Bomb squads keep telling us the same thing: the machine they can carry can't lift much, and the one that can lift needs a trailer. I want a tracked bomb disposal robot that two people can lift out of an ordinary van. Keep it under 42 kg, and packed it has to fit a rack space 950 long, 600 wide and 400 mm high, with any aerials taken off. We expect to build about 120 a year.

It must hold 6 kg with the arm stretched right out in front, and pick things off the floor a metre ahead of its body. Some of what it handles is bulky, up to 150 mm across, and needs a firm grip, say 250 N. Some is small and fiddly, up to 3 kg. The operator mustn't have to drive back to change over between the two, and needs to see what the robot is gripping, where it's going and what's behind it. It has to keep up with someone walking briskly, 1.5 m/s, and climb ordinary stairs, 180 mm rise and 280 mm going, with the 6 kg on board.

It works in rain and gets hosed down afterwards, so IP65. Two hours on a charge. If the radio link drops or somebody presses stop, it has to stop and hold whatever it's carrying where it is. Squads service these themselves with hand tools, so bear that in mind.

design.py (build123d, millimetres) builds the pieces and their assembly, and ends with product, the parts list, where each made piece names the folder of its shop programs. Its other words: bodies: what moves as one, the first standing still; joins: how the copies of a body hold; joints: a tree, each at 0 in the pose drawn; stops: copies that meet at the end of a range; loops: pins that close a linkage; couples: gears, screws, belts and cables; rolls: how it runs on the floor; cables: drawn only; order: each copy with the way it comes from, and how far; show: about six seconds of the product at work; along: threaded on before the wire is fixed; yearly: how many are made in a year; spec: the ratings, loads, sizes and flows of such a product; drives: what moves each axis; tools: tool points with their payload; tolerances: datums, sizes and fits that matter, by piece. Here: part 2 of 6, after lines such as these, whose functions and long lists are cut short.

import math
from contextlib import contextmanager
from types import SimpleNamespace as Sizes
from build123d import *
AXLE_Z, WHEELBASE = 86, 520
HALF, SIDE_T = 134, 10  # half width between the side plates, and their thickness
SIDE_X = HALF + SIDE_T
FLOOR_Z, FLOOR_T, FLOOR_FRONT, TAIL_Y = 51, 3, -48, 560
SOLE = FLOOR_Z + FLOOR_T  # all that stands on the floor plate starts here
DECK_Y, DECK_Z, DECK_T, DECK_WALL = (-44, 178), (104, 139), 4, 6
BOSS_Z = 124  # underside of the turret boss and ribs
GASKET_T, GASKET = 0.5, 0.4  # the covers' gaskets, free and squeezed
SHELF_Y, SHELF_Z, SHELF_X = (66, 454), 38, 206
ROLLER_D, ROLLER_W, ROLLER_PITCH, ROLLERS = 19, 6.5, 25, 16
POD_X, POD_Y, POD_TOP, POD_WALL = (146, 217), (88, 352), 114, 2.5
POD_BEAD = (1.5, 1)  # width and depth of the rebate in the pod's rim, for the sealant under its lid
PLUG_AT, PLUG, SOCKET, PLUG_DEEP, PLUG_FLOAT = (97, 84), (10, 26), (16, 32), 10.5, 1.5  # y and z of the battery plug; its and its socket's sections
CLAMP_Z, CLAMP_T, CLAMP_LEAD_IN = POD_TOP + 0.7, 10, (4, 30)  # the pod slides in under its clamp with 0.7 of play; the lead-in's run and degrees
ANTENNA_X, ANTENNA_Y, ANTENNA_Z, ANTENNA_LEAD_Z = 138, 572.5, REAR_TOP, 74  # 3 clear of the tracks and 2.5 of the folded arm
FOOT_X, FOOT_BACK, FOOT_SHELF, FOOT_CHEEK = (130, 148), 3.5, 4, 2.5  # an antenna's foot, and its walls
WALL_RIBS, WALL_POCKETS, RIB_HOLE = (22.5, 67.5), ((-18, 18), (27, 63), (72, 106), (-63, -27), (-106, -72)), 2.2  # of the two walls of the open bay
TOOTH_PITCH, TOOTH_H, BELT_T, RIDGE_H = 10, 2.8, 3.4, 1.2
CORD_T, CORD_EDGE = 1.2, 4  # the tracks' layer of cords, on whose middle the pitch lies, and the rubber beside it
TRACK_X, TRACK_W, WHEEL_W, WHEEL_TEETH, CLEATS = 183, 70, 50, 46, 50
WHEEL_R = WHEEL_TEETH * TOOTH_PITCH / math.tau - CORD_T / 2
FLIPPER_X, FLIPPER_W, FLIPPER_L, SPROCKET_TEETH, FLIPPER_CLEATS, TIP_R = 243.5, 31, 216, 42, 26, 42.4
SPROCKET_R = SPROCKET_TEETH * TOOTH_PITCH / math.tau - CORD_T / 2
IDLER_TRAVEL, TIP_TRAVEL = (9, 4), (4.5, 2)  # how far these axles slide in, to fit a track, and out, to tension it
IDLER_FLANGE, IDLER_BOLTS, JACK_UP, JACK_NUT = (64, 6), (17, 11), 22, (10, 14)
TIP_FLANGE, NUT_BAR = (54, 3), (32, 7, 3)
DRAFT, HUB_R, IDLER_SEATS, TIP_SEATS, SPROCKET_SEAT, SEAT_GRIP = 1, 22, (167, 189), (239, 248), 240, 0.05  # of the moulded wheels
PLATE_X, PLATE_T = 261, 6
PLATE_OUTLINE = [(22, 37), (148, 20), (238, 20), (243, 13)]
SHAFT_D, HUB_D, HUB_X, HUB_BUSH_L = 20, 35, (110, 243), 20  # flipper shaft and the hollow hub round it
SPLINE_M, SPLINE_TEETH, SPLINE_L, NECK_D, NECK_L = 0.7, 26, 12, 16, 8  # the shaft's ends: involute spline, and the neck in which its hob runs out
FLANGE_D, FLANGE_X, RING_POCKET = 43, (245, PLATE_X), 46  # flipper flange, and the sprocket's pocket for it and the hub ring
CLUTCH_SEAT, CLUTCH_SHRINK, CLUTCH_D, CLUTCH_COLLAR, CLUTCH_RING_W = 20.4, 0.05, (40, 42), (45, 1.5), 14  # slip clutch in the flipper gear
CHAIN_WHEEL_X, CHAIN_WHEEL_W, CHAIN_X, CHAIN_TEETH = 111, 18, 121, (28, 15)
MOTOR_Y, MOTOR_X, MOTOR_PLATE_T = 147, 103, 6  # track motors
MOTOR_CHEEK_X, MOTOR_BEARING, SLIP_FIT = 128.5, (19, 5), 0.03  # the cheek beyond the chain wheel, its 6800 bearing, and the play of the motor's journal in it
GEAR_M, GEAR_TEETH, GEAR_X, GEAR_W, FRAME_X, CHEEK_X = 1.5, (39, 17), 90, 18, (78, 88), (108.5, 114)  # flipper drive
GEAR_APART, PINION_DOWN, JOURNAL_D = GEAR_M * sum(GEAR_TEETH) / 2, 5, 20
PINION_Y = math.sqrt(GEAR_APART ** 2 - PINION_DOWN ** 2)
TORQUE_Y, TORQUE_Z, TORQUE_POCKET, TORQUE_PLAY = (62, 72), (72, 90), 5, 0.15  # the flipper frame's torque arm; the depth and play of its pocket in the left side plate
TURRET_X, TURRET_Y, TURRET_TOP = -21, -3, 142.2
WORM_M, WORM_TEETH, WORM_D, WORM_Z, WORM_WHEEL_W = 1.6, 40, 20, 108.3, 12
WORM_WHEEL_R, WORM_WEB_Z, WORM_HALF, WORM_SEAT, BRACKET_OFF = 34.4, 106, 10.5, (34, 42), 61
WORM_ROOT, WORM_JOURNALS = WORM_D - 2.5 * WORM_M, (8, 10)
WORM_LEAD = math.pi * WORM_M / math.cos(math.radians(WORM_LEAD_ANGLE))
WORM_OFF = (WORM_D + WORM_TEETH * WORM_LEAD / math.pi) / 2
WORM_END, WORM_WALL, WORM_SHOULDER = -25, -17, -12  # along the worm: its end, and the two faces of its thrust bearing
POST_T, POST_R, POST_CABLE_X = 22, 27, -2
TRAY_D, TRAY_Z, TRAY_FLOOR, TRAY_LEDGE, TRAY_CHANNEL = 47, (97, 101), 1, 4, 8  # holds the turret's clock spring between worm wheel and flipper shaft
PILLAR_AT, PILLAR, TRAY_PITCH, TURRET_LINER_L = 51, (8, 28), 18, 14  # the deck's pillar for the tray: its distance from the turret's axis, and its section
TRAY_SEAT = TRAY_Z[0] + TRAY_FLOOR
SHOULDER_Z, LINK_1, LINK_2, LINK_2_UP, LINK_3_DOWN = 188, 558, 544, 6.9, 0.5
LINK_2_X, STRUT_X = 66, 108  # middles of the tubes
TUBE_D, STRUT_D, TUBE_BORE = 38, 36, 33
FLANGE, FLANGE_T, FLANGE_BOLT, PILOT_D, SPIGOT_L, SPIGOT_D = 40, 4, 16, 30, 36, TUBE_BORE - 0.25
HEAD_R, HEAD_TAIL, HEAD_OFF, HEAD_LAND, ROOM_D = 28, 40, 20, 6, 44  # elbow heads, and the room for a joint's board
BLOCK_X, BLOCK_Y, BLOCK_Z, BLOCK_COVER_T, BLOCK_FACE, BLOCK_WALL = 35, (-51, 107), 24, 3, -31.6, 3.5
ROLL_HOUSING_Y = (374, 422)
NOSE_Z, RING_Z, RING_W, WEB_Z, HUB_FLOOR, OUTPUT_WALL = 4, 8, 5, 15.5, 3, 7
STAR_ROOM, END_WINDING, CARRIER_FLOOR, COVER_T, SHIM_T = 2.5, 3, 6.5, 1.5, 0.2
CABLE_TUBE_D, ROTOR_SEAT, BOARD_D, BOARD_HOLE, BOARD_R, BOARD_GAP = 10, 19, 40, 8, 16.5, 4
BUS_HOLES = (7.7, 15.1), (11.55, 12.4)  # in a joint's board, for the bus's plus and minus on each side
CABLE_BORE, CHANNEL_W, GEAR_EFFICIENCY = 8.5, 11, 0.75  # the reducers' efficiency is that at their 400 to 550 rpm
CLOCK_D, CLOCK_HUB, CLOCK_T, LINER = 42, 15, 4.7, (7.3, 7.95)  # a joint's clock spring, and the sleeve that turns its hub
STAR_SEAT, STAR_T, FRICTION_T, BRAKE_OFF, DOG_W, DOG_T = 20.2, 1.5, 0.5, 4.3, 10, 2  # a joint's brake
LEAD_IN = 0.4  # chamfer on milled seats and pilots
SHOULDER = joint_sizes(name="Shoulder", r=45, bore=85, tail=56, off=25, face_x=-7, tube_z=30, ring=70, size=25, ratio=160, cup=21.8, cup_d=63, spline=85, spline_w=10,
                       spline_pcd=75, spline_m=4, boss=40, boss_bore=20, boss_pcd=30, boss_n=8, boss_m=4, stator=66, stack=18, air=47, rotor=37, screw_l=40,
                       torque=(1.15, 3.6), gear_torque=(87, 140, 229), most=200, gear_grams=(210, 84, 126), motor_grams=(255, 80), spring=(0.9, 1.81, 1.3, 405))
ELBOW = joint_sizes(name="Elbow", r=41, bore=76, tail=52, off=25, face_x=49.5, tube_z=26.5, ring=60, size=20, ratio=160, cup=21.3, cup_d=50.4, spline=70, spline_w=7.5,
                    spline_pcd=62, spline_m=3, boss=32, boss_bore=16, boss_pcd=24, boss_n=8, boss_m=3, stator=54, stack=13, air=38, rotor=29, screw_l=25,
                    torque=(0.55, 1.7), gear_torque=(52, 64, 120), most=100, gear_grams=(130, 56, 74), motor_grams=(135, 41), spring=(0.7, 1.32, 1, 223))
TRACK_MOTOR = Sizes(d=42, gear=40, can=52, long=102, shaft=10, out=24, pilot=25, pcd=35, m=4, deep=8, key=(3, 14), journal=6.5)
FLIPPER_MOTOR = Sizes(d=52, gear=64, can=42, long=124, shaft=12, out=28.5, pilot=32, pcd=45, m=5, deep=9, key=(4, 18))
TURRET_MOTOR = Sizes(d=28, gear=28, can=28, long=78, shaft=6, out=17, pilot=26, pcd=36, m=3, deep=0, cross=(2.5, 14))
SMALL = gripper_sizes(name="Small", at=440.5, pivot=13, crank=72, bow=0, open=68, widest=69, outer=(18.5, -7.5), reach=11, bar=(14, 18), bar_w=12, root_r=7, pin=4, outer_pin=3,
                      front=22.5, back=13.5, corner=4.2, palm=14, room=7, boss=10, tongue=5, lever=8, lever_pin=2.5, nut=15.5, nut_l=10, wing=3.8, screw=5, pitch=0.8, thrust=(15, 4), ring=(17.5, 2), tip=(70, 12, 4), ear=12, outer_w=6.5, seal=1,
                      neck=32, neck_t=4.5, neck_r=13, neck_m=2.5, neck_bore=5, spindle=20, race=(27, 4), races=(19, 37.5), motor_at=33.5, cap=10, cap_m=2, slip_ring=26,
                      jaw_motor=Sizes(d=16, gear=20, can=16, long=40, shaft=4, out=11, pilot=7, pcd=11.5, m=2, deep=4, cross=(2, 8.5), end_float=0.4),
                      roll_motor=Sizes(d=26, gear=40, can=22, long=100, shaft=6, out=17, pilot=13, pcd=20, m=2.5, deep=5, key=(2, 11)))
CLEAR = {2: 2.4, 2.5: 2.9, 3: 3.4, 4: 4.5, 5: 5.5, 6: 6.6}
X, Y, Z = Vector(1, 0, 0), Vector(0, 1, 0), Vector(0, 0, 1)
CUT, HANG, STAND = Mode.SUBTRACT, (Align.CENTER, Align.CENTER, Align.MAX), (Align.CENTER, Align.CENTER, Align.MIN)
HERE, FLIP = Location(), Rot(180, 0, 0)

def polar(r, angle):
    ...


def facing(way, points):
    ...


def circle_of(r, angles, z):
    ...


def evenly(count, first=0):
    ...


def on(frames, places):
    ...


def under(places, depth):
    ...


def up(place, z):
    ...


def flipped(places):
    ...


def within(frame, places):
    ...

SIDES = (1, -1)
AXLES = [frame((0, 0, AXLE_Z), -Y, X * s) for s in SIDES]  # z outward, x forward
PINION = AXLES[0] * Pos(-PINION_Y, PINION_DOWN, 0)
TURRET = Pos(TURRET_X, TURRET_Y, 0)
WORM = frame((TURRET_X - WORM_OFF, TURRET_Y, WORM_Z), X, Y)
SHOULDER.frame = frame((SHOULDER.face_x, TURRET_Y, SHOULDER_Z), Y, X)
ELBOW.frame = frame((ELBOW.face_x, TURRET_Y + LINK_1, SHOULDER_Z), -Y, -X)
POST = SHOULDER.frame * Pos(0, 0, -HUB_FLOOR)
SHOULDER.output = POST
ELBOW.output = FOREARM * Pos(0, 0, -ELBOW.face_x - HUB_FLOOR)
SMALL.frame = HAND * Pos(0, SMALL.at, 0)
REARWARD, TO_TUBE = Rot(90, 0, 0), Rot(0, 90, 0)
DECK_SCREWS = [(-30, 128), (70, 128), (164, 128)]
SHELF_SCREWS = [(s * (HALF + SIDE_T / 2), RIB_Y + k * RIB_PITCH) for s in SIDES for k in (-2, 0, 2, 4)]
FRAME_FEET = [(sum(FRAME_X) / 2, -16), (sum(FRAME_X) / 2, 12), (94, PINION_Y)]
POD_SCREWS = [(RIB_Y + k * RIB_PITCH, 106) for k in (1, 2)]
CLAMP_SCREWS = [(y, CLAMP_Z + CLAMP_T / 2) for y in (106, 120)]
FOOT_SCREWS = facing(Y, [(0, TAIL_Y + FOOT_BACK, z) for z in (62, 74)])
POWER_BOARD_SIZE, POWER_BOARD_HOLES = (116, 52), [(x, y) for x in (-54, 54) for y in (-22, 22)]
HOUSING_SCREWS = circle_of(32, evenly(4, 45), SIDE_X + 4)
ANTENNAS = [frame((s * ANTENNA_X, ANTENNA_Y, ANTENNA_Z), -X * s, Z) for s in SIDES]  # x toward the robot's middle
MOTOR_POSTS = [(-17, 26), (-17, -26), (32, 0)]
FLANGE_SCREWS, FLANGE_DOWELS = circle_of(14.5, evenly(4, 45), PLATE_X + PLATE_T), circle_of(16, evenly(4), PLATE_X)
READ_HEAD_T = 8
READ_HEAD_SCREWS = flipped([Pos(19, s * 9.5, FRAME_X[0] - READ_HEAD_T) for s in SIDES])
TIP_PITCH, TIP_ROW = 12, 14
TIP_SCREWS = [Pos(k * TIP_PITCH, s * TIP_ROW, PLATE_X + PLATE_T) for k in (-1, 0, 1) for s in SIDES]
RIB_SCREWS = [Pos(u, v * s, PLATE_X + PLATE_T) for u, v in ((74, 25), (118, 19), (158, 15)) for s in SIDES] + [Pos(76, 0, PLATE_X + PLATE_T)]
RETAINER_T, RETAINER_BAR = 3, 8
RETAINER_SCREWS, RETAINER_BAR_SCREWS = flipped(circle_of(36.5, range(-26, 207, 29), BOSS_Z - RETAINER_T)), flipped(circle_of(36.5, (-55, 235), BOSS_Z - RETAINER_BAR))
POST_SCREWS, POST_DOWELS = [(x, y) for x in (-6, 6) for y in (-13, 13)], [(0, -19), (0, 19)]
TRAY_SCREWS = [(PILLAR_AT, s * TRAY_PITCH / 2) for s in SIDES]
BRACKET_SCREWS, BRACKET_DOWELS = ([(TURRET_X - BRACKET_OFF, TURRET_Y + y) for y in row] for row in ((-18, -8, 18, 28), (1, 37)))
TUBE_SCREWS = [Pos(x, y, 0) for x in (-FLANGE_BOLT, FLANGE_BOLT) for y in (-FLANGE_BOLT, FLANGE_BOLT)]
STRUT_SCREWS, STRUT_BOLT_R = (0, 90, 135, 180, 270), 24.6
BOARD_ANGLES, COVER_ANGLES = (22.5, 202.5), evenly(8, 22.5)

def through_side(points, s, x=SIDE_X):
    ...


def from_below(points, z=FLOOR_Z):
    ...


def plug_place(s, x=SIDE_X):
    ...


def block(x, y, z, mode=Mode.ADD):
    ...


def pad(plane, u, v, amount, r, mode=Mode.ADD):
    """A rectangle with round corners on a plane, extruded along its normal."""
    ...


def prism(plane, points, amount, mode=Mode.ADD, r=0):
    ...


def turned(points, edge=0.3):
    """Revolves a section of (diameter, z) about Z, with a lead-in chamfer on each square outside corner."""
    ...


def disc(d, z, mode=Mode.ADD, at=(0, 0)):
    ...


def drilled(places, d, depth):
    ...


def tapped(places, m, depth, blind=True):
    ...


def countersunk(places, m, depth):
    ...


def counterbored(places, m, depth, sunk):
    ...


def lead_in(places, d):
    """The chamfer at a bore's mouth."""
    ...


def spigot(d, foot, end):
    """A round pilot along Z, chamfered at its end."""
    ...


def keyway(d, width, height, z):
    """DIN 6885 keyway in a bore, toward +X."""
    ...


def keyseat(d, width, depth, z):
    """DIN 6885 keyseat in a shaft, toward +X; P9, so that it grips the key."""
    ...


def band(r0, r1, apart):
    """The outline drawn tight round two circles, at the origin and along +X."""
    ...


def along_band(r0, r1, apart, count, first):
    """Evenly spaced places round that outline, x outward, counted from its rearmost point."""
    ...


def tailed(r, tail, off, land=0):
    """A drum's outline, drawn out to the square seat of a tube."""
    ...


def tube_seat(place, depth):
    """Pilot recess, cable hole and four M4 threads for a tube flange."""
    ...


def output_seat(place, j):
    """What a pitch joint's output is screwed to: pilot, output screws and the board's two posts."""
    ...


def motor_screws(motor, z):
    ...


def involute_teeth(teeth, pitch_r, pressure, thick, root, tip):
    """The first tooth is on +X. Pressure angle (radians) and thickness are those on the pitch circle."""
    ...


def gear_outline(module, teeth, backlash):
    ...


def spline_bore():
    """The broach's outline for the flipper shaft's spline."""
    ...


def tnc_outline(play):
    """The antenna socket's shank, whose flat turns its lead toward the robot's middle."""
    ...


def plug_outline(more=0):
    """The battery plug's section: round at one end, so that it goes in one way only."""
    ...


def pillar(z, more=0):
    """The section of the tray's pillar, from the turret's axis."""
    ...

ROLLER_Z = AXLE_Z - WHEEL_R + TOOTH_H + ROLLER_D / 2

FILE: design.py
ROLLER_AXLES = facing(X, [(SHELF_X, WHEELBASE / 2 + (k - (ROLLERS - 1) / 2) * ROLLER_PITCH, ROLLER_Z) for k in range(ROLLERS)])
SHELVES = [Location(), Pos(0, WHEELBASE, 0) * Rot(0, 0, 180)]


def make_shelf():
    with BuildPart() as shelf:
        block((HALF, SHELF_X), SHELF_Y, (SHELF_Z - 5, SHELF_Z))
        block((HALF, SIDE_X), SHELF_Y, (SHELF_Z, FLOOR_Z))
        block((SHELF_X - 11, SHELF_X), SHELF_Y, (19, SHELF_Z))
        feet = {(abs(x), y if x > 0 else WHEELBASE - y) for x, y in SHELF_SCREWS}  # drilled for either side
        drilled(from_below(sorted(feet), SHELF_Z - 5), CLEAR[4], FLOOR_Z)
        tapped(ROLLER_AXLES, 4, 11, blind=False)
        for y in (119, 151):  # drains
            pad(Plane.XY.offset(SHELF_Z), (163, 175), (y - 2.3, y + 2.3), -5, 2.2, CUT)
    return shelf.part


def make_roller():
    with BuildPart() as roller:
        turned([(5.1, 0.2), (ROLLER_D, 0.2), (ROLLER_D, ROLLER_W), (9, ROLLER_W), (9, 4.8), (5.1, 4.8)], 0.4)
    return roller.part


def pod_plan(inset):
    (inner, outer), (front, back) = POD_X, POD_Y
    return [(inner, front + inset), (outer - inset, front + inset), (outer - inset, back - 6 - inset), (192, back - inset), (inner, back - inset)]


POD_INSERTS = flipped(through_side(POD_SCREWS, 1, POD_X[0]))


def make_pod():
    with BuildPart() as pod:
        prism(Plane.XY.offset(SHELF_Z), pod_plan(0), POD_TOP - SHELF_Z)
        chamfer(pod.edges().filter_by(Axis.Y).group_by(Axis.X)[-1], 2)
        prism(Plane.XY.offset(SHELF_Z + POD_WALL), pod_plan(POD_WALL), POD_TOP - SHELF_Z - 2 * POD_WALL, CUT)
        for y, z in POD_SCREWS:
            block((POD_X[0], POD_X[0] + 16), (y - 5, y + 5), (z - 5, POD_TOP))
        drilled(POD_INSERTS, 5, 10)
        with BuildSketch(Plane.YZ.offset(POD_X[0])):
            with Locations((sum(POD_Y) / 2, (SHELF_Z + POD_TOP) / 2)):
                for inset, mode in ((POD_WALL - POD_BEAD[0], Mode.ADD), (POD_WALL, CUT)):
                    Rectangle(POD_Y[1] - POD_Y[0] - 2 * inset, POD_TOP - SHELF_Z - 2 * inset, mode=mode)
        extrude(amount=POD_BEAD[1], mode=CUT)
        for k in range(1, 11):  # grooves across the top
            block((POD_X[0] + 18, POD_X[1]), (POD_Y[0] + 24 * k - 0.6, POD_Y[0] + 24 * k + 0.6), (POD_TOP - 0.7, POD_TOP), CUT)
        for k in range(6):  # grip ribs on the rear corner
            prism(Plane.XY.offset(46 + 11 * k), [(193, POD_Y[1] - 1), (215, POD_Y[1] - 6.5), (215, POD_Y[1] - 3), (193, POD_Y[1] + 2)], 4)
        drilled(facing(Y, [(176, POD_Y[1], 80)]), 8, POD_WALL)  # charging socket
    return pod.part


def make_pod_lid():
    with BuildPart() as lid:
        pad(Plane.YZ.offset(SIDE_X), POD_Y, (SHELF_Z, POD_TOP), POD_X[0] - SIDE_X, 1)
        drilled(through_side(POD_SCREWS, 1, POD_X[0]), CLEAR[4], 2)
        extrude(plug_place(1) * plug_outline(PLUG_FLOAT), amount=POD_X[0] - SIDE_X, mode=CUT)
    return lid.part


CLAMP_Y = sum(y for y, _ in CLAMP_SCREWS) / 2


def make_pod_clamp():
    end, top, (run, slope) = 210, CLAMP_Z + CLAMP_T, CLAMP_LEAD_IN
    with BuildPart() as clamp:
        with BuildSketch(Plane.XY.offset(CLAMP_Z)) as outline:
            Polygon((SIDE_X, -13), (end, -13), (end, 13), (SIDE_X, 13), align=None)
            fillet(outline.vertices().group_by(Axis.X)[-1], 3)
        extrude(amount=CLAMP_T)
        prism(Plane.XZ.offset(-13), [(end - run, CLAMP_Z), (end, CLAMP_Z), (end, CLAMP_Z + run * math.tan(math.radians(slope)))], 26, CUT)  # leads the pod in
        pad(Plane.XY.offset(top), (162, 196), (-9, 9), -CLAMP_T, 4.5, CUT)
        tapped(facing(-X, [(SIDE_X, y - CLAMP_Y, z) for y, z in CLAMP_SCREWS]), 4, 11)
        drilled(facing(X, [(end, y, top - CLAMP_T / 2) for y in (-5.5, 5.5)]), 3.4, 6)
    return clamp.part


def make_antenna_foot(s):
    inner, (width, end) = Plane.YZ.offset(s * FOOT_X[0]), (FOOT_X[1] - FOOT_X[0], ANTENNA_Y + 11.5)
    with BuildPart() as foot:  # a shelf for the bulkhead socket, over a pocket that is open inward and down
        with BuildSketch(inner) as outline:
            Polygon((TAIL_Y, SOLE), (end, SOLE), (end, ANTENNA_Z), (TAIL_Y, ANTENNA_Z), align=None)
            fillet(outline.vertices().sort_by_distance((end, SOLE))[0], 16)
        extrude(amount=s * width)
        for rear, roof in ((end - FOOT_CHEEK, ANTENNA_Z - FOOT_SHELF), (end + 5, 67)):
            pad(inner, (TAIL_Y + FOOT_BACK, rear), (SOLE - 5, roof), s * (width - FOOT_CHEEK), 2.2, CUT)
        heads = on([Pos(s * (HALF + SIDE_T / 2), 0, 0)], FOOT_SCREWS)
        countersunk(heads, 3, FOOT_BACK)
        drilled([up(heads[1], end - TAIL_Y - FOOT_BACK)], 7, FOOT_CHEEK)
        extrude(ANTENNAS[SIDES.index(s)] * tnc_outline(0.1), amount=-FOOT_SHELF, mode=CUT)
    return foot.part


# ---- Running gear. Round pieces lie along z, at their distance from the robot's middle.
def make_cords(r0, r1, apart, width):
    with BuildPart() as cords:  # one aramid cord wound on a nylon facing; the rubber that runs between its turns isn't drawn
        extrude(band(r0 + CORD_T, r1 + CORD_T, apart) - band(r0, r1, apart), amount=width / 2 - CORD_EDGE, both=True)
    return cords.part


def make_track(r0, r1, apart, width, cleats, cleat_h, ridge):
    pitch_line = (r0 + CORD_T / 2, r1 + CORD_T / 2, apart)
    with BuildPart() as track:
        extrude(band(r0 + BELT_T, r1 + BELT_T, apart), amount=width / 2, both=True)
        extrude(band(r0 + BELT_T + RIDGE_H, r1 + BELT_T + RIDGE_H, apart), amount=ridge / 2, both=True)
        extrude(band(r0, r1, apart), amount=width / 2, both=True, mode=CUT)
        with BuildPart(mode=Mode.PRIVATE) as cleat:
            with BuildSketch(Plane.XZ) as side:
                top = BELT_T - CORD_T / 2 + cleat_h
                Polygon((1, -width / 2), (top, -width / 2), (top, width / 2), (1, width / 2), align=None)
                fillet(side.vertices().group_by(Axis.X)[-1], cleat_h - 2)
            extrude(amount=2.5, both=True)
        with BuildPart(mode=Mode.PRIVATE) as tooth:  # two rows, with the wheels' guide rib between them
            for s in SIDES:
                prism(Plane((-CORD_T / 2, 0, s * 3)), [(1, -2.3), (1, 2.3), (-TOOTH_H, 1.3), (-TOOTH_H, -1.3)], s * (width / 2 - 3))
        with Locations(*along_band(*pitch_line, cleats, 0.5)):
            add(cleat.part)
        with Locations(*along_band(*pitch_line, 3 * cleats, 0.5)):
            add(tooth.part)
        add(make_cords(r0, r1, apart, width), mode=CUT)
    return track.part


def wheel_ring(inner, outer, middle, half):
    """A ring with draft to both sides of the parting."""
    lean = half * math.tan(math.radians(DRAFT))
    turned([(2 * (r + s * lean * abs(k)), middle + k * half) for r, s in ((inner, 1), (outer, -1)) for k in (-s, 0, s)], 0)


def wheel_ribs(outline, count, middle, half):
    with BuildPart(mode=Mode.PRIVATE) as rib:
        extrude(outline, amount=half, taper=DRAFT)
        mirror(about=Plane.XY)
    with Locations((0, 0, middle)):
        with PolarLocations(0, count):
            add(rib.part)


def wheel_web(r, root, middle):
    """The web, and the guide rib that runs between the track's teeth."""
    turned([(0, middle - 1.3), (2 * root - 4, middle - 1.3), (2 * root - 2, middle - 2.2), (2 * r, middle - 2.2), (2 * r, middle + 2.2), (2 * root - 2, middle + 2.2), (2 * root - 4, middle + 1.3), (0, middle + 1.3)], 0)


def spoked_wheel(r, teeth, middle, width, first_gap, hub_r=HUB_R):
    """Toothed rim, straight outer ribs, a ring, and curved spokes to the hub."""
    root, ring_r, half = r - TOOTH_H - 0.2, r - 20, width / 2
    lean, sections = half * math.tan(math.radians(DRAFT)), []
    for z, less in ((-half, lean), (0, 0), (half, lean)):
        flanks = ((r - 0.1, -3.1 - 1.5 * less), (root, -1.9 - 1.5 * less), (root, 1.9 + 1.5 * less), (r - 0.1, 3.1 + 1.5 * less))
        with BuildSketch(Plane.XY.offset(middle + z)) as section:
            Polygon(*[polar(at - less, gap + math.degrees(off / r)) for gap in evenly(teeth, first_gap) for at, off in flanks], align=None)
        sections.append(section.sketch)
    loft(sections, ruled=True)
    for way in (HERE, FLIP):
        with Locations(Pos(0, 0, middle) * way):
            Cone(root - 2.4, root - 2.4 + lean, half, align=STAND, mode=CUT)
    wheel_web(r, root, middle)
    wheel_ring(ring_r - 1.3, ring_r + 1.3, middle, half)
    wheel_ring(12, hub_r, middle, half)
    with BuildSketch() as rib:
        with Locations(((root + ring_r - 1.6) / 2, 0)):
            Rectangle(root - ring_r - 0.6, 2.6)
    with BuildSketch() as spoke:
        SlotArc(Edge.make_three_point_arc((hub_r - 1.6, 0), polar((hub_r + ring_r) / 2, 9), polar(ring_r - 0.1, 7)), 2.3)
    wheel_ribs(rib.sketch, 20, middle, half)
    wheel_ribs(spoke.sketch, 24, middle, half)


def key_holes(middle, half):
    """In line through drive wheel and sprocket, for the hex key of the deck's front screw."""
    y, z = DECK_SCREWS[0]
    places = [(-y, s * (z - AXLE_Z)) for s in SIDES]
    with BuildPart(mode=Mode.PRIVATE) as boss:
        wheel_ring(3, 5.6, middle, half)
    for place in places:
        disc(8, (middle - half, middle + half), CUT, place)
    with Locations(*places):
        add(boss.part)


def stepped_bore(shoulder, seat, width, seats, middle, half):
    """Two bearing seats that open outward; `seats` are their floors."""
    for s, floor in zip((-1, 1), seats):
        end = middle + s * half
        with BuildSketch(Plane.XZ) as section:
            corners = [(0, middle), (shoulder, middle), (shoulder + 0.5, floor), (seat, floor), (seat, floor + s * width), (seat + 0.4, floor + s * (width + 0.5)), (seat + 0.8, end), (0, end)]
            Polygon(*[(d / 2, z) for d, z in corners], align=None)
        revolve(section.sketch, axis=Axis.Z, mode=CUT)


def make_drive_wheel():
    with BuildPart() as wheel:
        spoked_wheel(WHEEL_R, WHEEL_TEETH, TRACK_X, WHEEL_W, 180 / WHEEL_TEETH)
        key_holes(TRACK_X, WHEEL_W / 2)
        with Locations((0, 0, 166)):
            Cone(30.4, 30, 16, align=HANG, mode=CUT)
        disc(HUB_D + 0.1, (150, 220), CUT)
        keyway(HUB_D, 6.1, 2.2, (150, 220))
    return wheel.part


def make_idler_wheel():
    with BuildPart() as wheel:
        spoked_wheel(WHEEL_R, WHEEL_TEETH, TRACK_X, WHEEL_W, 180 / WHEEL_TEETH, 18.3)
        stepped_bore(27.8, 30 - SEAT_GRIP, 7, IDLER_SEATS, TRACK_X, WHEEL_W / 2)  # 6903 bearings
    return wheel.part


def make_sprocket():
    half = (FLIPPER_W - 3) / 2
    with BuildPart() as wheel:
        spoked_wheel(SPROCKET_R, SPROCKET_TEETH, FLIPPER_X, 2 * half, 0)
        key_holes(FLIPPER_X, half)
        with Locations((0, 0, TRACK_X + WHEEL_W / 2)):
            Cone(HUB_R - 0.8, HUB_R - 0.45, FLIPPER_X - half - TRACK_X - WHEEL_W / 2, align=STAND)
        collar, lean = RING_POCKET / 2 + 2.6, math.tan(math.radians(DRAFT))
        turned([(HUB_D, SPROCKET_SEAT - 2.5), (2 * collar - 12 * lean, SPROCKET_SEAT - 2.5), (2 * collar, FLIPPER_X), (2 * (collar - half * lean), FLIPPER_X + half), (HUB_D, FLIPPER_X + half)], 0)
        with Locations((0, 0, SPROCKET_SEAT)):  # the hub ring, opened to 40.6, passes with room for a pick
            Cone(RING_POCKET / 2, RING_POCKET / 2 + 20 * lean, 20, align=STAND, mode=CUT)
        disc(HUB_D + 0.1, (200, 260), CUT)
        keyway(HUB_D, 6.1, 2.2, (200, 260))
    return wheel.part


def make_tip_wheel():
    rim, half = TIP_R - TOOTH_H - 0.1, 13.5
    with BuildPart() as wheel:
        wheel_web(TIP_R, rim, FLIPPER_X)
        wheel_ring(rim - 2.5, rim, FLIPPER_X, half)
        wheel_ring(9, 13.9, FLIPPER_X, half)
        with BuildSketch() as rib:
            with Locations(((rim + 12) / 2, 0)):
                Rectangle(rim - 14, 2.2)
        wheel_ribs(rib.sketch, 10, FLIPPER_X, half)
        stepped_bore(19.4, 22 - SEAT_GRIP, 6, TIP_SEATS, FLIPPER_X, half)  # 6900 bearings
        disc(TIP_FLANGE[0] + 3, (254.5, 260), CUT)
    return wheel.part


def make_tip_axle():
    d, face = TIP_FLANGE[0], PLATE_X - TIP_FLANGE[1]
    with BuildPart() as axle:
        turned([(0, 230), (10, 230), (10, 232), (9.2, 232), (9.2, 233), (10, 233), (10, 254), (13, 254), (13, face), (d, face), (d, PLATE_X), (0, PLATE_X)])
        with BuildSketch(Plane.XY.offset(face)):  # slots, to fit and tension the track
            with Locations(*[((TIP_TRAVEL[0] - TIP_TRAVEL[1]) / 2, s * TIP_ROW) for s in SIDES]):
                SlotCenterToCenter(2 * TIP_PITCH + sum(TIP_TRAVEL), CLEAR[3])
        extrude(amount=TIP_FLANGE[1], mode=CUT)
    return axle.part


def make_nut_bar():
    length, width, thick = NUT_BAR
    with BuildPart() as bar:  # clamps the tip axle's flange to the flipper plate
        pad(Plane.XY, (-length / 2, length / 2), (-width / 2, width / 2), thick, 2)
        tapped([Pos(k * TIP_PITCH, 0, thick) for k in (-1, 0, 1)], 3, thick, blind=False)
    return bar.part


def make_idler_axle():
    d, face = IDLER_FLANGE[0], SIDE_X + IDLER_FLANGE[1]
    with BuildPart() as axle:  # a jack screw draws it rearward by its cross dowel; two screws clamp it from the open bay
        turned([(0, SIDE_X), (d, SIDE_X), (d, face), (20, face), (20, 160), (17, 160), (17, 196), (16, 196), (16, 197), (17, 197), (17, 199.5), (0, 199.5)])
        tapped([Pos(s * IDLER_BOLTS[0], IDLER_BOLTS[1], face) for s in SIDES], 5, IDLER_FLANGE[1], blind=False)
        drilled([Pos(0, JACK_UP, face)], JACK_NUT[0], IDLER_FLANGE[1])  # reamed
    return axle.part


def make_hub_housing():
    with BuildPart() as housing:  # two 6807 bearings and a shaft seal, H7
        turned([(47, HALF), (53.98, HALF), (53.98, SIDE_X), (74, SIDE_X), (74, SIDE_X + 4), (54, SIDE_X + 4), (54, 162), (47, 162), (47, 150), (43.5, 150), (43.5, 141), (47, 141)])
        drilled(HOUSING_SCREWS, CLEAR[4], 4)
    return housing.part


def make_drive_hub():
    (inner, outer), shoulder = HUB_X, CHAIN_WHEEL_X + CHAIN_WHEEL_W
    with BuildPart() as hub:  # behind its outer bush lies the O-ring of the flipper shaft
        turned([(23, inner), (30, inner), (30, shoulder), (HUB_D, shoulder), (HUB_D, 133), (33.4, 133), (33.4, HALF), (HUB_D, HALF), (HUB_D, 157), (40, 157), (40, 166), (HUB_D, 166), (HUB_D, 240),
                (33.4, 240), (33.4, 241), (HUB_D, 241), (HUB_D, outer), (23, outer), (23, outer - HUB_BUSH_L - 2.4), (20.5, outer - HUB_BUSH_L - 2.4),
                (20.5, inner + HUB_BUSH_L + 0.5), (23, inner + HUB_BUSH_L + 0.5)])
        keyseat(30, 6, 2, (113, 127))
        keyseat(HUB_D, 6, 2, (174, 234))
    return hub.part


def slotted_plate(x, thick):
    """The outline of a track motor's plate and cheek, with the slots that tension the chain."""
    prism(Plane.XY.offset(x), [(-22, -31), (5, -31), (40, -5), (40, 5), (5, 31), (-22, 31)], thick, r=4)
    with BuildSketch(Plane.XY.offset(x)) as slots:
        with Locations(*[(u + 1, v) for u, v in MOTOR_POSTS]):
            SlotOverall(CLEAR[4] + 3, CLEAR[4])
    extrude(slots.sketch, amount=thick, mode=CUT)


def make_motor_plate():
    with BuildPart() as plate:
        slotted_plate(MOTOR_X, MOTOR_PLATE_T)
        drilled([Pos(0, 0, MOTOR_X + MOTOR_PLATE_T)], TRACK_MOTOR.pilot + 0.1, MOTOR_PLATE_T)
        countersunk(motor_screws(TRACK_MOTOR, MOTOR_X + MOTOR_PLATE_T), 4, MOTOR_PLATE_T)
    return plate.part


def make_motor_cheek():
    seat, (d, width) = [Pos(0, 0, MOTOR_CHEEK_X) * FLIP], MOTOR_BEARING
    with BuildPart() as cheek:  # its bearing centres it on the motor's shaft, and takes two thirds of the chain's pull (520 of 776 N at peak)
        slotted_plate(MOTOR_CHEEK_X, HALF - MOTOR_CHEEK_X)
        drilled(seat, d - 2.5, HALF - MOTOR_CHEEK_X)
        drilled(seat, d, width)  # H7
        lead_in(seat, d)
    return cheek.part

def make_flipper_frame():
    (inner, outer), z, leg = FRAME_X, AXLE_Z - PINION_DOWN, (PINION_Y - 8.2, PINION_Y + 8.2)
    (front, back), (low, high) = TORQUE_Y, TORQUE_Z
    with BuildPart() as plate:  # holds the pinion on both sides of its teeth; its torque arm passes between the chain's runs into the side plate
        prism(Plane.YZ.offset(inner), [(-24, SOLE), (65, SOLE), (back, 68), (back, 98), (61, 109), (20, 109), (-24, 100)], outer - inner, r=2)
        block((outer, CHEEK_X[1]), leg, (SOLE, 66))
        with BuildSketch(Plane.YZ.offset(CHEEK_X[0])) as cheek:
            with Locations((PINION_Y, z)):
                Circle(15)
            with Locations((PINION_Y, (SOLE + z) / 2)):
                Rectangle(leg[1] - leg[0], z - SOLE)
            with Locations(((PINION_Y + back) / 2, (low + high) / 2)):
                Rectangle(back - PINION_Y, high - low)
            add(offset(offset(cheek.sketch_local, 6.2, mode=Mode.PRIVATE), -6.2, mode=Mode.PRIVATE), mode=Mode.REPLACE)
        extrude(amount=CHEEK_X[1] - CHEEK_X[0])
        block((outer, HALF + TORQUE_POCKET - 1), TORQUE_Y, TORQUE_Z)
        chamfer(plate.edges().filter_by(Axis.Y).group_by(Axis.X)[-1], LEAD_IN)
        fillet([edge for edge in plate.edges().filter_by(Axis.Z) if abs(edge.center().Y - front) < 0.01 and edge.center().X < CHEEK_X[0] + 1], 4.2)
        for place, d, deep in ((up(AXLES[0], outer), 23, outer - inner), (up(PINION, inner) * FLIP, FLIPPER_MOTOR.pilot, outer - inner), (up(PINION, CHEEK_X[1]), JOURNAL_D + 2, CHEEK_X[1] - CHEEK_X[0])):
            drilled([place], d, deep)  # shaft's bush; motor's pilot and 6804 bearing; pinion's bush: H7
            lead_in([place], d)
        countersunk(on([PINION], motor_screws(FLIPPER_MOTOR, outer)), 5, outer - inner)
        tapped(from_below(FRAME_FEET, SOLE), 4, 9)
        tapped(on([AXLES[0]], under(READ_HEAD_SCREWS, READ_HEAD_T)), 2.5, 6)
    return plate.part


GEAR_KEY = (GEAR_X, GEAR_X + GEAR_W)  # a square-ended key, as long as its hub
SPLINE_TIP = SPLINE_M * (SPLINE_TEETH + 2)
NECK_X = PLATE_X - SPLINE_L - (SPLINE_TIP - NECK_D) / 2
SHAFT_END = [(SHAFT_D, NECK_X - NECK_L - 3), (NECK_D, NECK_X - NECK_L), (NECK_D, NECK_X), (SPLINE_TIP, PLATE_X - SPLINE_L), (SPLINE_TIP, PLATE_X - 0.5), (SPLINE_TIP - 1, PLATE_X)]


def make_flipper_shaft():
    with BuildSketch() as gaps:
        Circle(SHAFT_D / 2)
        add(gear_outline(SPLINE_M, SPLINE_TEETH, 0.05), mode=CUT)
    with BuildPart() as shaft:  # ground h6; the cones behind its splines lead bushes and O-rings on
        seat = [(SHAFT_D, GEAR_KEY[0]), (CLUTCH_SEAT, GEAR_KEY[0]), (CLUTCH_SEAT, GEAR_KEY[1]), (SHAFT_D, GEAR_KEY[1])]
        turned([(0, -PLATE_X)] + [(d, -x) for d, x in SHAFT_END[::-1]] + seat + SHAFT_END + [(0, PLATE_X)], 0)
        for end in (HERE, FLIP):
            extrude(end * Pos(0, 0, NECK_X) * gaps.sketch, amount=PLATE_X - NECK_X, mode=CUT)
        keyseat(SHAFT_D, 6, 3.5, (GEAR_KEY[0] - 3, GEAR_KEY[1] + 3))
        tapped([Pos(0, 0, PLATE_X), Pos(0, 0, -PLATE_X) * FLIP], 6, 15)
    return shaft.part


CLUTCH_GROOVE = tuple((GEAR_W - CLUTCH_COLLAR[1] + s * (CLUTCH_RING_W + 0.1)) / 2 for s in (-1, 1))


def make_clutch_hub():
    (groove, land), (collar, thick), (low, high), bore = (CLUTCH_D[0], CLUTCH_D[1] - 0.04), CLUTCH_COLLAR, CLUTCH_GROOVE, CLUTCH_SEAT - CLUTCH_SHRINK
    with BuildPart() as hub:  # shrunk on the shaft, where friction alone holds 240 N m, and keyed; its lands centre the gear
        turned([(bore + 0.6, 0), (land - 0.8, 0), (land, 0.4), (land, low), (groove, low), (groove, high), (land, high), (land, GEAR_W - thick), (collar, GEAR_W - thick), (collar, GEAR_W),
                (bore + 0.6, GEAR_W), (bore, GEAR_W - 0.3), (bore, 0.3)], 0)
        keyway(SHAFT_D, 6.02, 2.8, (0, GEAR_W))
    return hub.part


def make_flipper_gear():
    with BuildPart() as gear:  # drives the shaft only through the clutch ring, which slips at 130 N m, 57 at the gearhead
        extrude(gear_outline(GEAR_M, GEAR_TEETH[0], 0.12), amount=GEAR_W)
        disc(CLUTCH_D[1], (0, GEAR_W), CUT)
        disc(CLUTCH_COLLAR[0] + 0.3, (GEAR_W - CLUTCH_COLLAR[1], GEAR_W), CUT)
        lead_in([Pos(0, 0, GEAR_W - CLUTCH_COLLAR[1])], CLUTCH_D[1])
    return gear.part


PINION_Z, PINION_BORE = (FRAME_X[1] - 7 - GEAR_X, FRAME_X[1] - GEAR_X, CHEEK_X[1] - GEAR_X), FLIPPER_MOTOR.shaft + 0.03  # its ends and its bearing's shoulder


def make_flipper_pinion():
    first, shoulder, last = PINION_Z
    with BuildPart() as gear:  # runs in its own bearings, and takes only torque from the motor's shaft
        turned([(PINION_BORE, first), (JOURNAL_D, first), (JOURNAL_D, shoulder), (JOURNAL_D + 1.5, shoulder), (JOURNAL_D + 1.5, 0), (JOURNAL_D, 0), (JOURNAL_D, last), (PINION_BORE, last)])
        extrude(gear_outline(GEAR_M, GEAR_TEETH[1], 0.12), amount=GEAR_W)
        disc(PINION_BORE, (first, last), CUT)
        keyway(FLIPPER_MOTOR.shaft, 4.08, 1.8, (first, last))
    return gear.part


def make_flipper_flange():
    (inner, outer), bore = FLANGE_X, SPLINE_M * (SPLINE_TEETH - 2)
    with BuildPart() as flange:  # at the clutch's 130 N m its spline bears 45 MPa, and its four dowels 85 MPa in the plate
        turned([(bore, inner), (FLANGE_D, inner), (FLANGE_D, outer), (bore, outer)])
        extrude(Pos(0, 0, inner) * spline_bore(), amount=outer - inner, mode=CUT)
        tapped(under(FLANGE_SCREWS, PLATE_T), 4, 11)
        drilled(FLANGE_DOWELS, 6, 8.5)  # reamed, and blind like the plate's, so the dowels can't wander
    return flange.part


def make_flipper_plate():
    with BuildPart() as plate:
        with BuildSketch(Plane.XY.offset(PLATE_X)) as outline:
            with BuildLine():
                Polyline((-8, 27), *PLATE_OUTLINE, *[(u, -v) for u, v in PLATE_OUTLINE[::-1]], (-8, -27))
                ThreePointArc((-8, -27), (-28, 0), (-8, 27))
            make_face()
            for (u, _), r in zip(PLATE_OUTLINE, (10, 60, 3, 3)):
                fillet([v for v in outline.vertices() if abs(v.X - u) < 0.01 and abs(v.Y) > 12.9], r)
        extrude(amount=PLATE_T)
        drilled([Pos(0, 0, PLATE_X + PLATE_T)], CLEAR[6], PLATE_T)
        drilled([Pos(0, 0, PLATE_X + PLATE_T)], 18, 3.5)
        drilled(facing(X, [(PLATE_OUTLINE[-1][0], 0, PLATE_X + PLATE_T / 2)]), 3.4, 6)
        countersunk(FLANGE_SCREWS, 4, PLATE_T)
        drilled(flipped(FLANGE_DOWELS), 6, 4.8)  # reamed
        countersunk(on([Pos(FLIPPER_L, 0, 0)], TIP_SCREWS) + RIB_SCREWS, 3, PLATE_T)
    return plate.part


def make_flipper_rib():
    face = Plane.XY.offset(PLATE_X)
    with BuildPart() as rib:
        prism(face, [(60, -31.5), (148, -19.5), (180, -19.5), (180, 19.5), (148, 19.5), (60, 31.5)], -12)
        disc(2 * SPROCKET_R + 4, (240, PLATE_X), CUT)
        disc(2 * (TIP_R + TIP_TRAVEL[0]) + 1, (240, PLATE_X), CUT, (FLIPPER_L, 0))
        half = lambda u: 30.5 - (min(u, 148) - 60) * 12 / 88
        for start in range(71, 160, 24):  # pockets between the fanned ribs
            for row in range(-2, 2):
                corners = [(u, half(u) * (row + k) / 2 + 1 - 2 * k) for u, k in ((start, 0), (start + 22, 0), (start + 22, 1), (start, 1))]
                prism(Plane.XY.offset(PLATE_X - 12), corners, 8, CUT)
        with Locations(*under(RIB_SCREWS, PLATE_T)):
            Cylinder(3.6, 12, align=HANG)
        drilled(under(RIB_SCREWS, PLATE_T), 2.4, 9)
    return rib.part


# ---- Turret
def make_turret_spindle():
    with BuildPart() as spindle:
        turned([(16, 115.2), (39.99, 115.2), (39.99, BOSS_Z + 10), (46, BOSS_Z + 10), (46, DECK_Z[1] + 0.4), (65, DECK_Z[1] + 0.4), (65, TURRET_TOP), (16, TURRET_TOP)])
        drilled([Pos(x, y, TURRET_TOP) for x, y in POST_SCREWS], CLEAR[5], 30)
        drilled([Pos(x, y, TURRET_TOP) for x, y in POST_DOWELS], 3, 5)  # reamed
    return spindle.part


def make_turret_retainer():
    height = (BOSS_Z - RETAINER_BAR, BOSS_Z)
    with BuildPart() as retainer:  # clamps the bearing's split outer ring; its deep bar spans the deck's front wall, where no screw fits
        disc(82, height)
        disc(58, height, CUT)
        block((-50, 50), (-50, -34.5), height, CUT)
        block((-50, 50), (-25.5, 50), (height[0], BOSS_Z - RETAINER_T), CUT)
        countersunk(RETAINER_SCREWS + RETAINER_BAR_SCREWS, 3, RETAINER_BAR)
    return retainer.part


def make_clock_spring_tray():
    (low, high), foot = TRAY_Z, DECK_Z[0]
    with BuildPart() as tray:  # keeps the case of the turret's clock spring still; its channel takes the leads out between worm wheel and flipper shaft
        with BuildSketch(Plane.XY.offset(low)) as outline:
            Circle(TRAY_D / 2)
            Rectangle(PILLAR_AT, PILLAR[1], align=(Align.MIN, Align.CENTER))
            fillet(outline.vertices().filter_by_position(Axis.X, 0, TRAY_D / 2), 8)
        extrude(amount=high - low)
        extrude(pillar(low, 2), amount=foot - low)
        disc(CLOCK_D + 0.1, (TRAY_SEAT, high), CUT)
        disc(CLOCK_D - 2 * TRAY_LEDGE, TRAY_Z, CUT)
        lead_in([Pos(0, 0, high)], CLOCK_D + 0.1)
        block((0, PILLAR_AT + PILLAR[0]), (-TRAY_CHANNEL / 2, TRAY_CHANNEL / 2), (TRAY_SEAT, foot), CUT)
        counterbored(from_below(TRAY_SCREWS, low), 3, foot - low, 3)
    return tray.part


def make_worm_wheel():
    r, low, high = WORM_D / 2, WORM_Z - WORM_WHEEL_W / 2, WORM_Z + WORM_WHEEL_W / 2
    flank, sections = math.tan(math.radians(20)), []
    for k in range(-2, 3):  # the throat: away from the middle plane, the teeth follow the worm's round
        z = k * WORM_WHEEL_W / 4
        slant, round_of = math.hypot(r, z), lambda radius: WORM_OFF - math.sqrt(radius ** 2 - z ** 2)
        teeth = involute_teeth(WORM_TEETH, WORM_OFF - r, math.atan(flank * r / slant), WORM_LEAD / 2 + 2 * flank * (slant - r) - 0.25, round_of(r + 1.25 * WORM_M), min(round_of(r - WORM_M), WORM_WHEEL_R))
        sections.append(Pos(0, 0, WORM_Z + z) * Rot(0, 0, math.degrees(WORM_LEAD / math.tau * math.atan(z / r) / (WORM_OFF - r))) * teeth)
    with BuildPart() as wheel:  # its collar clamps the bearing's inner ring
        loft(sections, ruled=True)
        disc(46, (high, BOSS_Z))
        disc(40, (high, BOSS_Z), CUT)
        disc(46, (low, WORM_WEB_Z), CUT)
        disc(12, (low, high), CUT)
        counterbored(from_below(POST_SCREWS, WORM_WEB_Z), 5, WORM_WHEEL_W, 5)
    return wheel.part


def make_worm_blank(allowance=0):
    tips, bevel, (tail, seat) = WORM_D + 2 * WORM_M, 2.5, (d + allowance for d in WORM_JOURNALS)
    with BuildPart() as blank:  # bevelled, so that the thread's ends aren't feathered
        turned([(0, WORM_END), (tail, WORM_END), (tail, WORM_SHOULDER), (12.4, WORM_SHOULDER), (12.4, -WORM_HALF), (WORM_ROOT - 1, -WORM_HALF), (tips, bevel - WORM_HALF),
                (tips, WORM_HALF - bevel), (WORM_ROOT - 1, WORM_HALF), (12.4, WORM_HALF), (12.4, WORM_SEAT[0]), (seat, WORM_SEAT[0]), (seat, WORM_SEAT[1]), (6.02, WORM_SEAT[1]), (6.02, 25), (0, 25)])
    return blank.part


WORM_PIN = facing(Y, [(0, 0, 44 - TURRET_MOTOR.cross[1])])[0]


def make_worm():
    tip, root, flank = WORM_D / 2 + WORM_M, WORM_ROOT / 2, math.tan(math.radians(20))
    gap = lambda r: WORM_LEAD / 4 + (r - WORM_D / 2) * flank
    with BuildPart() as worm:  # one start, right hand, self-locking, its thread hardened
        add(make_worm_blank())
        with BuildSketch(Plane.XZ, mode=Mode.PRIVATE) as section:
            Polygon((root, -gap(root)), (tip + 0.5, -gap(tip + 0.5)), (tip + 0.5, gap(tip + 0.5)), (root, gap(root)), align=None)
        groove = Solid.sweep(section.sketch.face(), Edge.make_helix(WORM_LEAD, WORM_LEAD, WORM_D / 2), is_frenet=True)
        for k in range(-3, 3):
            add(groove.moved(Pos(0, 0, k * WORM_LEAD)), mode=CUT)
        drilled([up(WORM_PIN, 7)], TURRET_MOTOR.cross[0], 14)  # reamed
    return worm.part


def make_worm_bracket():
    top, wall = WORM_Z - BOSS_Z, WORM_OFF - BRACKET_OFF  # local y points down
    with BuildPart() as bracket:
        block((wall - 6, -13.5), (top, 10), (WORM_END, 44))
        block((-14, 9), (-10, 10), (WORM_END, WORM_WALL))
        prism(Plane.XY.offset(32.5), [(wall - 6, top), (8, top), (15.5, -6), (15.5, 15.5), (wall - 6, 15.5)], 11.5)
        fillet([edge for edge in bracket.edges().filter_by(Axis.Y) if math.dist((edge.center().X, edge.center().Z), (-13.5, 32.5)) < 0.01], 3.2)
        disc(10, (WORM_END, WORM_WALL), CUT)  # bush, H7
        disc(23.6, (29, 44), CUT)
        disc(TURRET_MOTOR.pilot, (WORM_SEAT[0], 44), CUT)  # 7000 bearing and the motor's pilot, H7
        lead_in([Pos(0, 0, 44)], TURRET_MOTOR.pilot)
        tapped([Pos(x, y, 44) for x, y in TURRET_MOTOR_HOLES], 3, 9)
        drilled(within(WORM, from_below(BRACKET_SCREWS, WORM_Z - 10)), CLEAR[5], 30)
        drilled(within(WORM, from_below(BRACKET_DOWELS, WORM_Z - 15.5)), 4, 35)  # reamed
    return bracket.part


TURRET_MOTOR_HOLES = [(12, 12), (-12, 12), (-12, -10.5)]


POST_CABLE_HOLE = TURRET * from_below([(POST_CABLE_X, 0)], TURRET_TOP)[0]


def make_post():
    foot = TURRET_TOP - SHOULDER_Z
    with BuildPart() as post:
        with BuildSketch():
            Circle(POST_R)
            with Locations((0, foot / 2)):
                Rectangle(2 * POST_R, -foot)
        extrude(amount=-POST_T)
        disc(ROOM_D, (-POST_T, -OUTPUT_WALL), CUT)
        for s in SIDES:
            pad(Plane.XY.offset(-POST_T), (s * 2.5, s * 23), (foot + 3, -28), 1.5, 2.2, CUT)
            pad(Plane.YZ.offset(s * POST_R), (foot + 3, -14), (3 - POST_T, -3), -s * 4, 2.2, CUT)
        output_seat(Location(), SHOULDER)
        tapped(flipped(circle_of(POST_R - 2.5, COVER_ANGLES, -POST_T)), 2, 5)
        tapped(within(POST, on([TURRET], from_below(POST_SCREWS, TURRET_TOP))), 5, 13)
        drilled(within(POST, on([TURRET], from_below(POST_DOWELS, TURRET_TOP))), 3.05, 5)
        drilled(within(POST, [POST_CABLE_HOLE]), 9, 27)
    return post.part


def make_cover(r, screws_r):
    with BuildPart() as cover:
        disc(2 * r, (0, COVER_T))
        countersunk(circle_of(screws_r, COVER_ANGLES, COVER_T), 2, COVER_T)
    return cover.part


def make_cover_gasket(r, screws_r):
    with BuildPart() as gasket:
        disc(2 * r, (0, GASKET_T))
        drilled(circle_of(screws_r, COVER_ANGLES, GASKET_T), CLEAR[2], GASKET_T)
    return gasket.part


# ---- Pitch joints: shoulder, elbow and wrist are one design in three sizes
SPLINE_ANGLES = (45, 90, 135, 225, 270, 315)  # the cables take 0 and the brake 180


def make_drum(j):
    seat = j.ring + 11
    with BuildPart() as drum:
        with Locations((0, 0, NOSE_Z)):
            add(extrude(tailed(j.r, j.tail, -j.off), amount=j.top - NOSE_Z, mode=Mode.PRIVATE))
        disc(j.bore, (j.spline_top - 2, j.top), CUT)
        disc(j.spline, (j.cup - SHIM_T, j.top), CUT)  # circular spline, H7
        disc(j.cup_d + 2, (NOSE_Z, j.cup), CUT)
        disc(seat - 1.6, (NOSE_Z, WEB_Z), CUT)
        disc(seat, (NOSE_Z, RING_Z + RING_W), CUT)  # crossed roller ring and seal, H7
        disc(seat + 1.6, (RING_Z - 1, RING_Z), CUT)
        lead_in([Pos(0, 0, NOSE_Z) * FLIP], seat)
        lead_in([Pos(0, 0, j.top)], j.bore)
        if j is ELBOW:
            drilled(flipped(circle_of(j.r - 2.7, evenly(24), NOSE_Z)), RIB_HOLE, 2)
        tapped(circle_of(j.spline_pcd / 2, [j.way + a for a in SPLINE_ANGLES], j.cup), j.spline_m, j.cup - WEB_Z, blind=False)
        tube_seat(Pos(j.tail, -j.off, j.tube_z) * TO_TUBE, j.tail - math.sqrt((j.bore / 2) ** 2 - j.off ** 2) + 3)
    return drum.part


def make_output_hub(j):
    low, high = SHIM_T - HUB_FLOOR, -SHIM_T  # its floor lies between two friction shims
    with BuildPart() as hub:
        turned([(j.boss_bore, low), (j.ring + 3, low), (j.ring + 3, RING_Z), (j.ring, RING_Z), (j.ring, RING_Z + RING_W), (j.ring - 1.4, RING_Z + RING_W), (j.ring - 1.4, RING_Z + RING_W + 1),
                (j.ring, RING_Z + RING_W + 1), (j.ring, WEB_Z - 0.5), (j.cup_d + 2, WEB_Z - 0.5), (j.cup_d + 2, high), (j.boss_bore, high)])
        drilled(circle_of(j.boss_pcd / 2, evenly(j.boss_n), 0), CLEAR[j.boss_m], HUB_FLOOR)
    return hub.part


def make_clamp_bush(j):
    with BuildPart() as bush:  # centres the flexspline, the hub and the link on each other
        turned([(CABLE_TUBE_D + 0.6, -8), (j.boss_bore - 0.03, -8), (j.boss_bore - 0.03, 4.5), (j.boss - 1, 4.5), (j.boss - 1, 6.5), (CABLE_TUBE_D + 0.6, 6.5)])
        drilled(circle_of(j.boss_pcd / 2, evenly(j.boss_n), 6.5), CLEAR[j.boss_m], 2)
    return bush.part


def make_rotor_hub(j):
    low, high, shoulder = j.cup - 1, j.hub_top, j.star_top + j.spring[2]
    with BuildPart() as hub:  # runs on two 6700 bearings; the wave generator stops at the star's seat, which sets the disc spring
        turned([(15, low), (ROTOR_SEAT, low), (ROTOR_SEAT, j.spline_top), (STAR_SEAT, j.spline_top), (STAR_SEAT, shoulder), (STAR_SEAT + 3, shoulder), (STAR_SEAT + 3, shoulder + 0.4),
                (j.flange, shoulder + 0.4), (j.flange, j.motor_z + 3), (j.rotor - 0.05, j.motor_z + 3), (j.rotor - 0.05, high), (15, high), (15, high - 4), (13.4, high - 4), (13.4, low + 4), (15, low + 4)], 0.2)
    return hub.part


def make_brake_star(j):
    with BuildPart() as star:  # the brake's dog drops between its spokes; it then slips between friction ring and disc spring until the rotor stands
        with BuildSketch(Plane.XY.offset(j.star_top)):
            Circle(j.star_r - 4)
            with PolarLocations(j.star_r - 3, 8, 22.5):
                RectangleRounded(6, 4, 0.3)
            Circle(STAR_SEAT / 2 + 0.1, mode=CUT)
        extrude(amount=-STAR_T)
    return star.part


def make_brake_dog():
    half, back, front, nose = DOG_W / 2, -3.5, BRAKE_OFF - 1.6, BRAKE_OFF + 1.2
    with BuildPart() as dog:  # x toward the joint's axis; its flat flanks overlap a spoke by 2.2, and the carrier's slot takes their load
        prism(Plane.XY, [(back, -half), (front, -half), (front, -2), (nose, -2), (nose, 2), (front, 2), (front, half), (back, half)], -DOG_T, r=0.3)
        drilled([HERE], 3, DOG_T)  # reamed
    return dog.part


TUBE_END, LINER_END = -HUB_FLOOR - OUTPUT_WALL - 2.5, -HUB_FLOOR - OUTPUT_WALL - BOARD_GAP - 1.6


def make_cable_tube(j):
    low, high = TUBE_END, j.top - CLOCK_T - 0.3
    with BuildPart() as tube:  # the rotor's axle
        turned([(CABLE_BORE, low), (CABLE_TUBE_D - 0.05, low), (CABLE_TUBE_D - 0.05, j.cup - 3), (11.6, j.cup - 3), (11.6, j.cup - 1), (CABLE_TUBE_D, j.cup - 1), (CABLE_TUBE_D, high), (CABLE_BORE, high)], 0.2)
    return tube.part


def make_motor_carrier(j):
    roof = j.motor_z + j.stator_l
    with BuildPart() as carrier:  # holds stator, brake, cable tube and clock spring, and clamps the circular spline
        spigot(j.bore - 0.05, j.top, j.spline_top)
        disc(2 * j.star_r + 0.8, (j.spline_top, j.motor_z), CUT)
        disc(j.stator + 0.05, (j.spline_top, roof), CUT)
        disc(17, (roof - 4, roof))
        disc(11.6, (roof - 4.5, roof))
        disc(CABLE_TUBE_D - 0.04, (j.spline_top, j.top), CUT)
        disc(CLOCK_D + 0.1, (j.top - CLOCK_T, j.top), CUT)
        block((-j.bore / 2, j.bore / 2), (-CHANNEL_W / 2, CHANNEL_W / 2), (j.top - CLOCK_T, j.top), CUT)  # cable channel
        pad(Plane.XY.offset(j.top), (j.bore / 2 - 9, j.bore / 2 + 9), (-4, 4), j.spline_top - j.top, 3.2, CUT)
        pad(Plane.XY.offset(j.top), (CLOCK_D / 2 - 2, j.bore), (-CHANNEL_W / 2, CHANNEL_W / 2), -CARRIER_FLOOR - 2, 3.2, CUT)  # motor leads
        drilled([Pos(-j.brake_r, 0, j.top)], 8.05, j.top - j.spline_top)  # the brake's seat, open to both sides
        block((-j.bore / 2, -j.stator / 2 + 2), (-3.2, 3.2), (j.spline_top, roof), CUT)
        block((-j.bore / 2, -j.stator / 2 + 2), (-DOG_W / 2 - 0.15, DOG_W / 2 + 0.15), (j.spline_top, j.motor_z + DOG_T), CUT)  # guides the brake's dog
        counterbored(circle_of(j.spline_pcd / 2, SPLINE_ANGLES, j.top), j.spline_m, j.top - j.spline_top, j.top - spline_screw_z(j))
        tapped(circle_of(j.bore / 2 - 3, COVER_ANGLES, j.top), 2, 5)
    return carrier.part


def spline_screw_z(j):
    return WEB_Z + 0.3 + j.screw_l


def make_joint_board():
    with BuildPart() as board:
        disc(BOARD_D, (0, 1.6))
        disc(BOARD_HOLE, (0, 1.6), CUT)
        drilled([Pos(s * BOARD_R, 0, 1.6) for s in SIDES], 2.7, 1.6)
        drilled([Pos(s * x, y, 1.6) for s in SIDES for x, y in BUS_HOLES], 1.6, 1.6)
    return board.part


def make_power_board():
    with BuildPart() as board:
        block(*[(-size / 2, size / 2) for size in POWER_BOARD_SIZE], (0, 1.6))
        drilled([Pos(x, y, 1.6) for x, y in POWER_BOARD_HOLES], 3.2, 1.6)
    return board.part


# ---- Links
def make_tube(d, length):
    with BuildPart() as tube:
        disc(d, (0, length))
        disc(TUBE_BORE, (0, length), CUT)
    return tube.part


KEY_HOLE = facing(X, [(TUBE_D / 2, 0, SMALL.at - SMALL.cap_end + 3 - BLOCK_Y[1] - FLANGE_T)])[0]


def make_hand_tube():
    with BuildPart() as tube:
        add(make_tube(TUBE_D, LINK_3_TUBE))
        drilled([KEY_HOLE], 4, 5)  # over the set screw that frees the small gripper
    return tube.part


def square_flange():
    pad(Plane.XY, (-FLANGE / 2, FLANGE / 2), (-FLANGE / 2, FLANGE / 2), FLANGE_T, 2)
    drilled(under(TUBE_SCREWS, -FLANGE_T), CLEAR[4], FLANGE_T)


def make_tube_flange():
    with BuildPart() as flange:  # its spigot is bonded into the tube, on a flat jig that keeps the squares of both ends parallel
        square_flange()
        spigot(PILOT_D - 0.05, 0, -2)
        spigot(SPIGOT_D, FLANGE_T, FLANGE_T + SPIGOT_L)
        disc(27, (-2, FLANGE_T + SPIGOT_L), CUT)  # lets the small roll motor pass
    return flange.part


SLEEVE_END = ROLL_HOUSING_Y[0] - SMALL.at + SMALL.cap_end + 4.5


def make_motor_sleeve():
    with BuildPart() as sleeve:  # a tube flange whose end carries the small roll motor
        square_flange()
        spigot(PILOT_D - 0.05, 0, -2)
        spigot(SPIGOT_D, FLANGE_T, SLEEVE_END)
        disc(26, (-2, SLEEVE_END - 3.5), CUT)
        disc(SMALL.roll_motor.pilot + 0.1, (0, SLEEVE_END), CUT)
        drilled(motor_screws(SMALL.roll_motor, SLEEVE_END), CLEAR[2.5], 3.5)
        pad(Plane.YZ.offset(11), (-3.2, 3.2), (5, SLEEVE_END + 5), 8, 3.1, CUT)  # for the cable and the set screw's key
    return sleeve.part


def make_elbow_head():
    face = LINK_2_X - ELBOW.face_x - HUB_FLOOR
    with BuildPart() as head:
        extrude(tailed(HEAD_R, HEAD_TAIL, HEAD_OFF, HEAD_LAND), amount=FLANGE / 2, both=True)
        disc(ELBOW.ring + 4, (face, FLANGE / 2), CUT)
        disc(ROOM_D, (-FLANGE / 2, face - OUTPUT_WALL), CUT)
        output_seat(Pos(0, 0, face), ELBOW)
        tapped(flipped(circle_of(STRUT_BOLT_R, STRUT_SCREWS, -FLANGE / 2)), 2.5, 7.5)
        tube_seat(Pos(HEAD_TAIL, HEAD_OFF, 0) * TO_TUBE, HEAD_TAIL - 10)
    return head.part
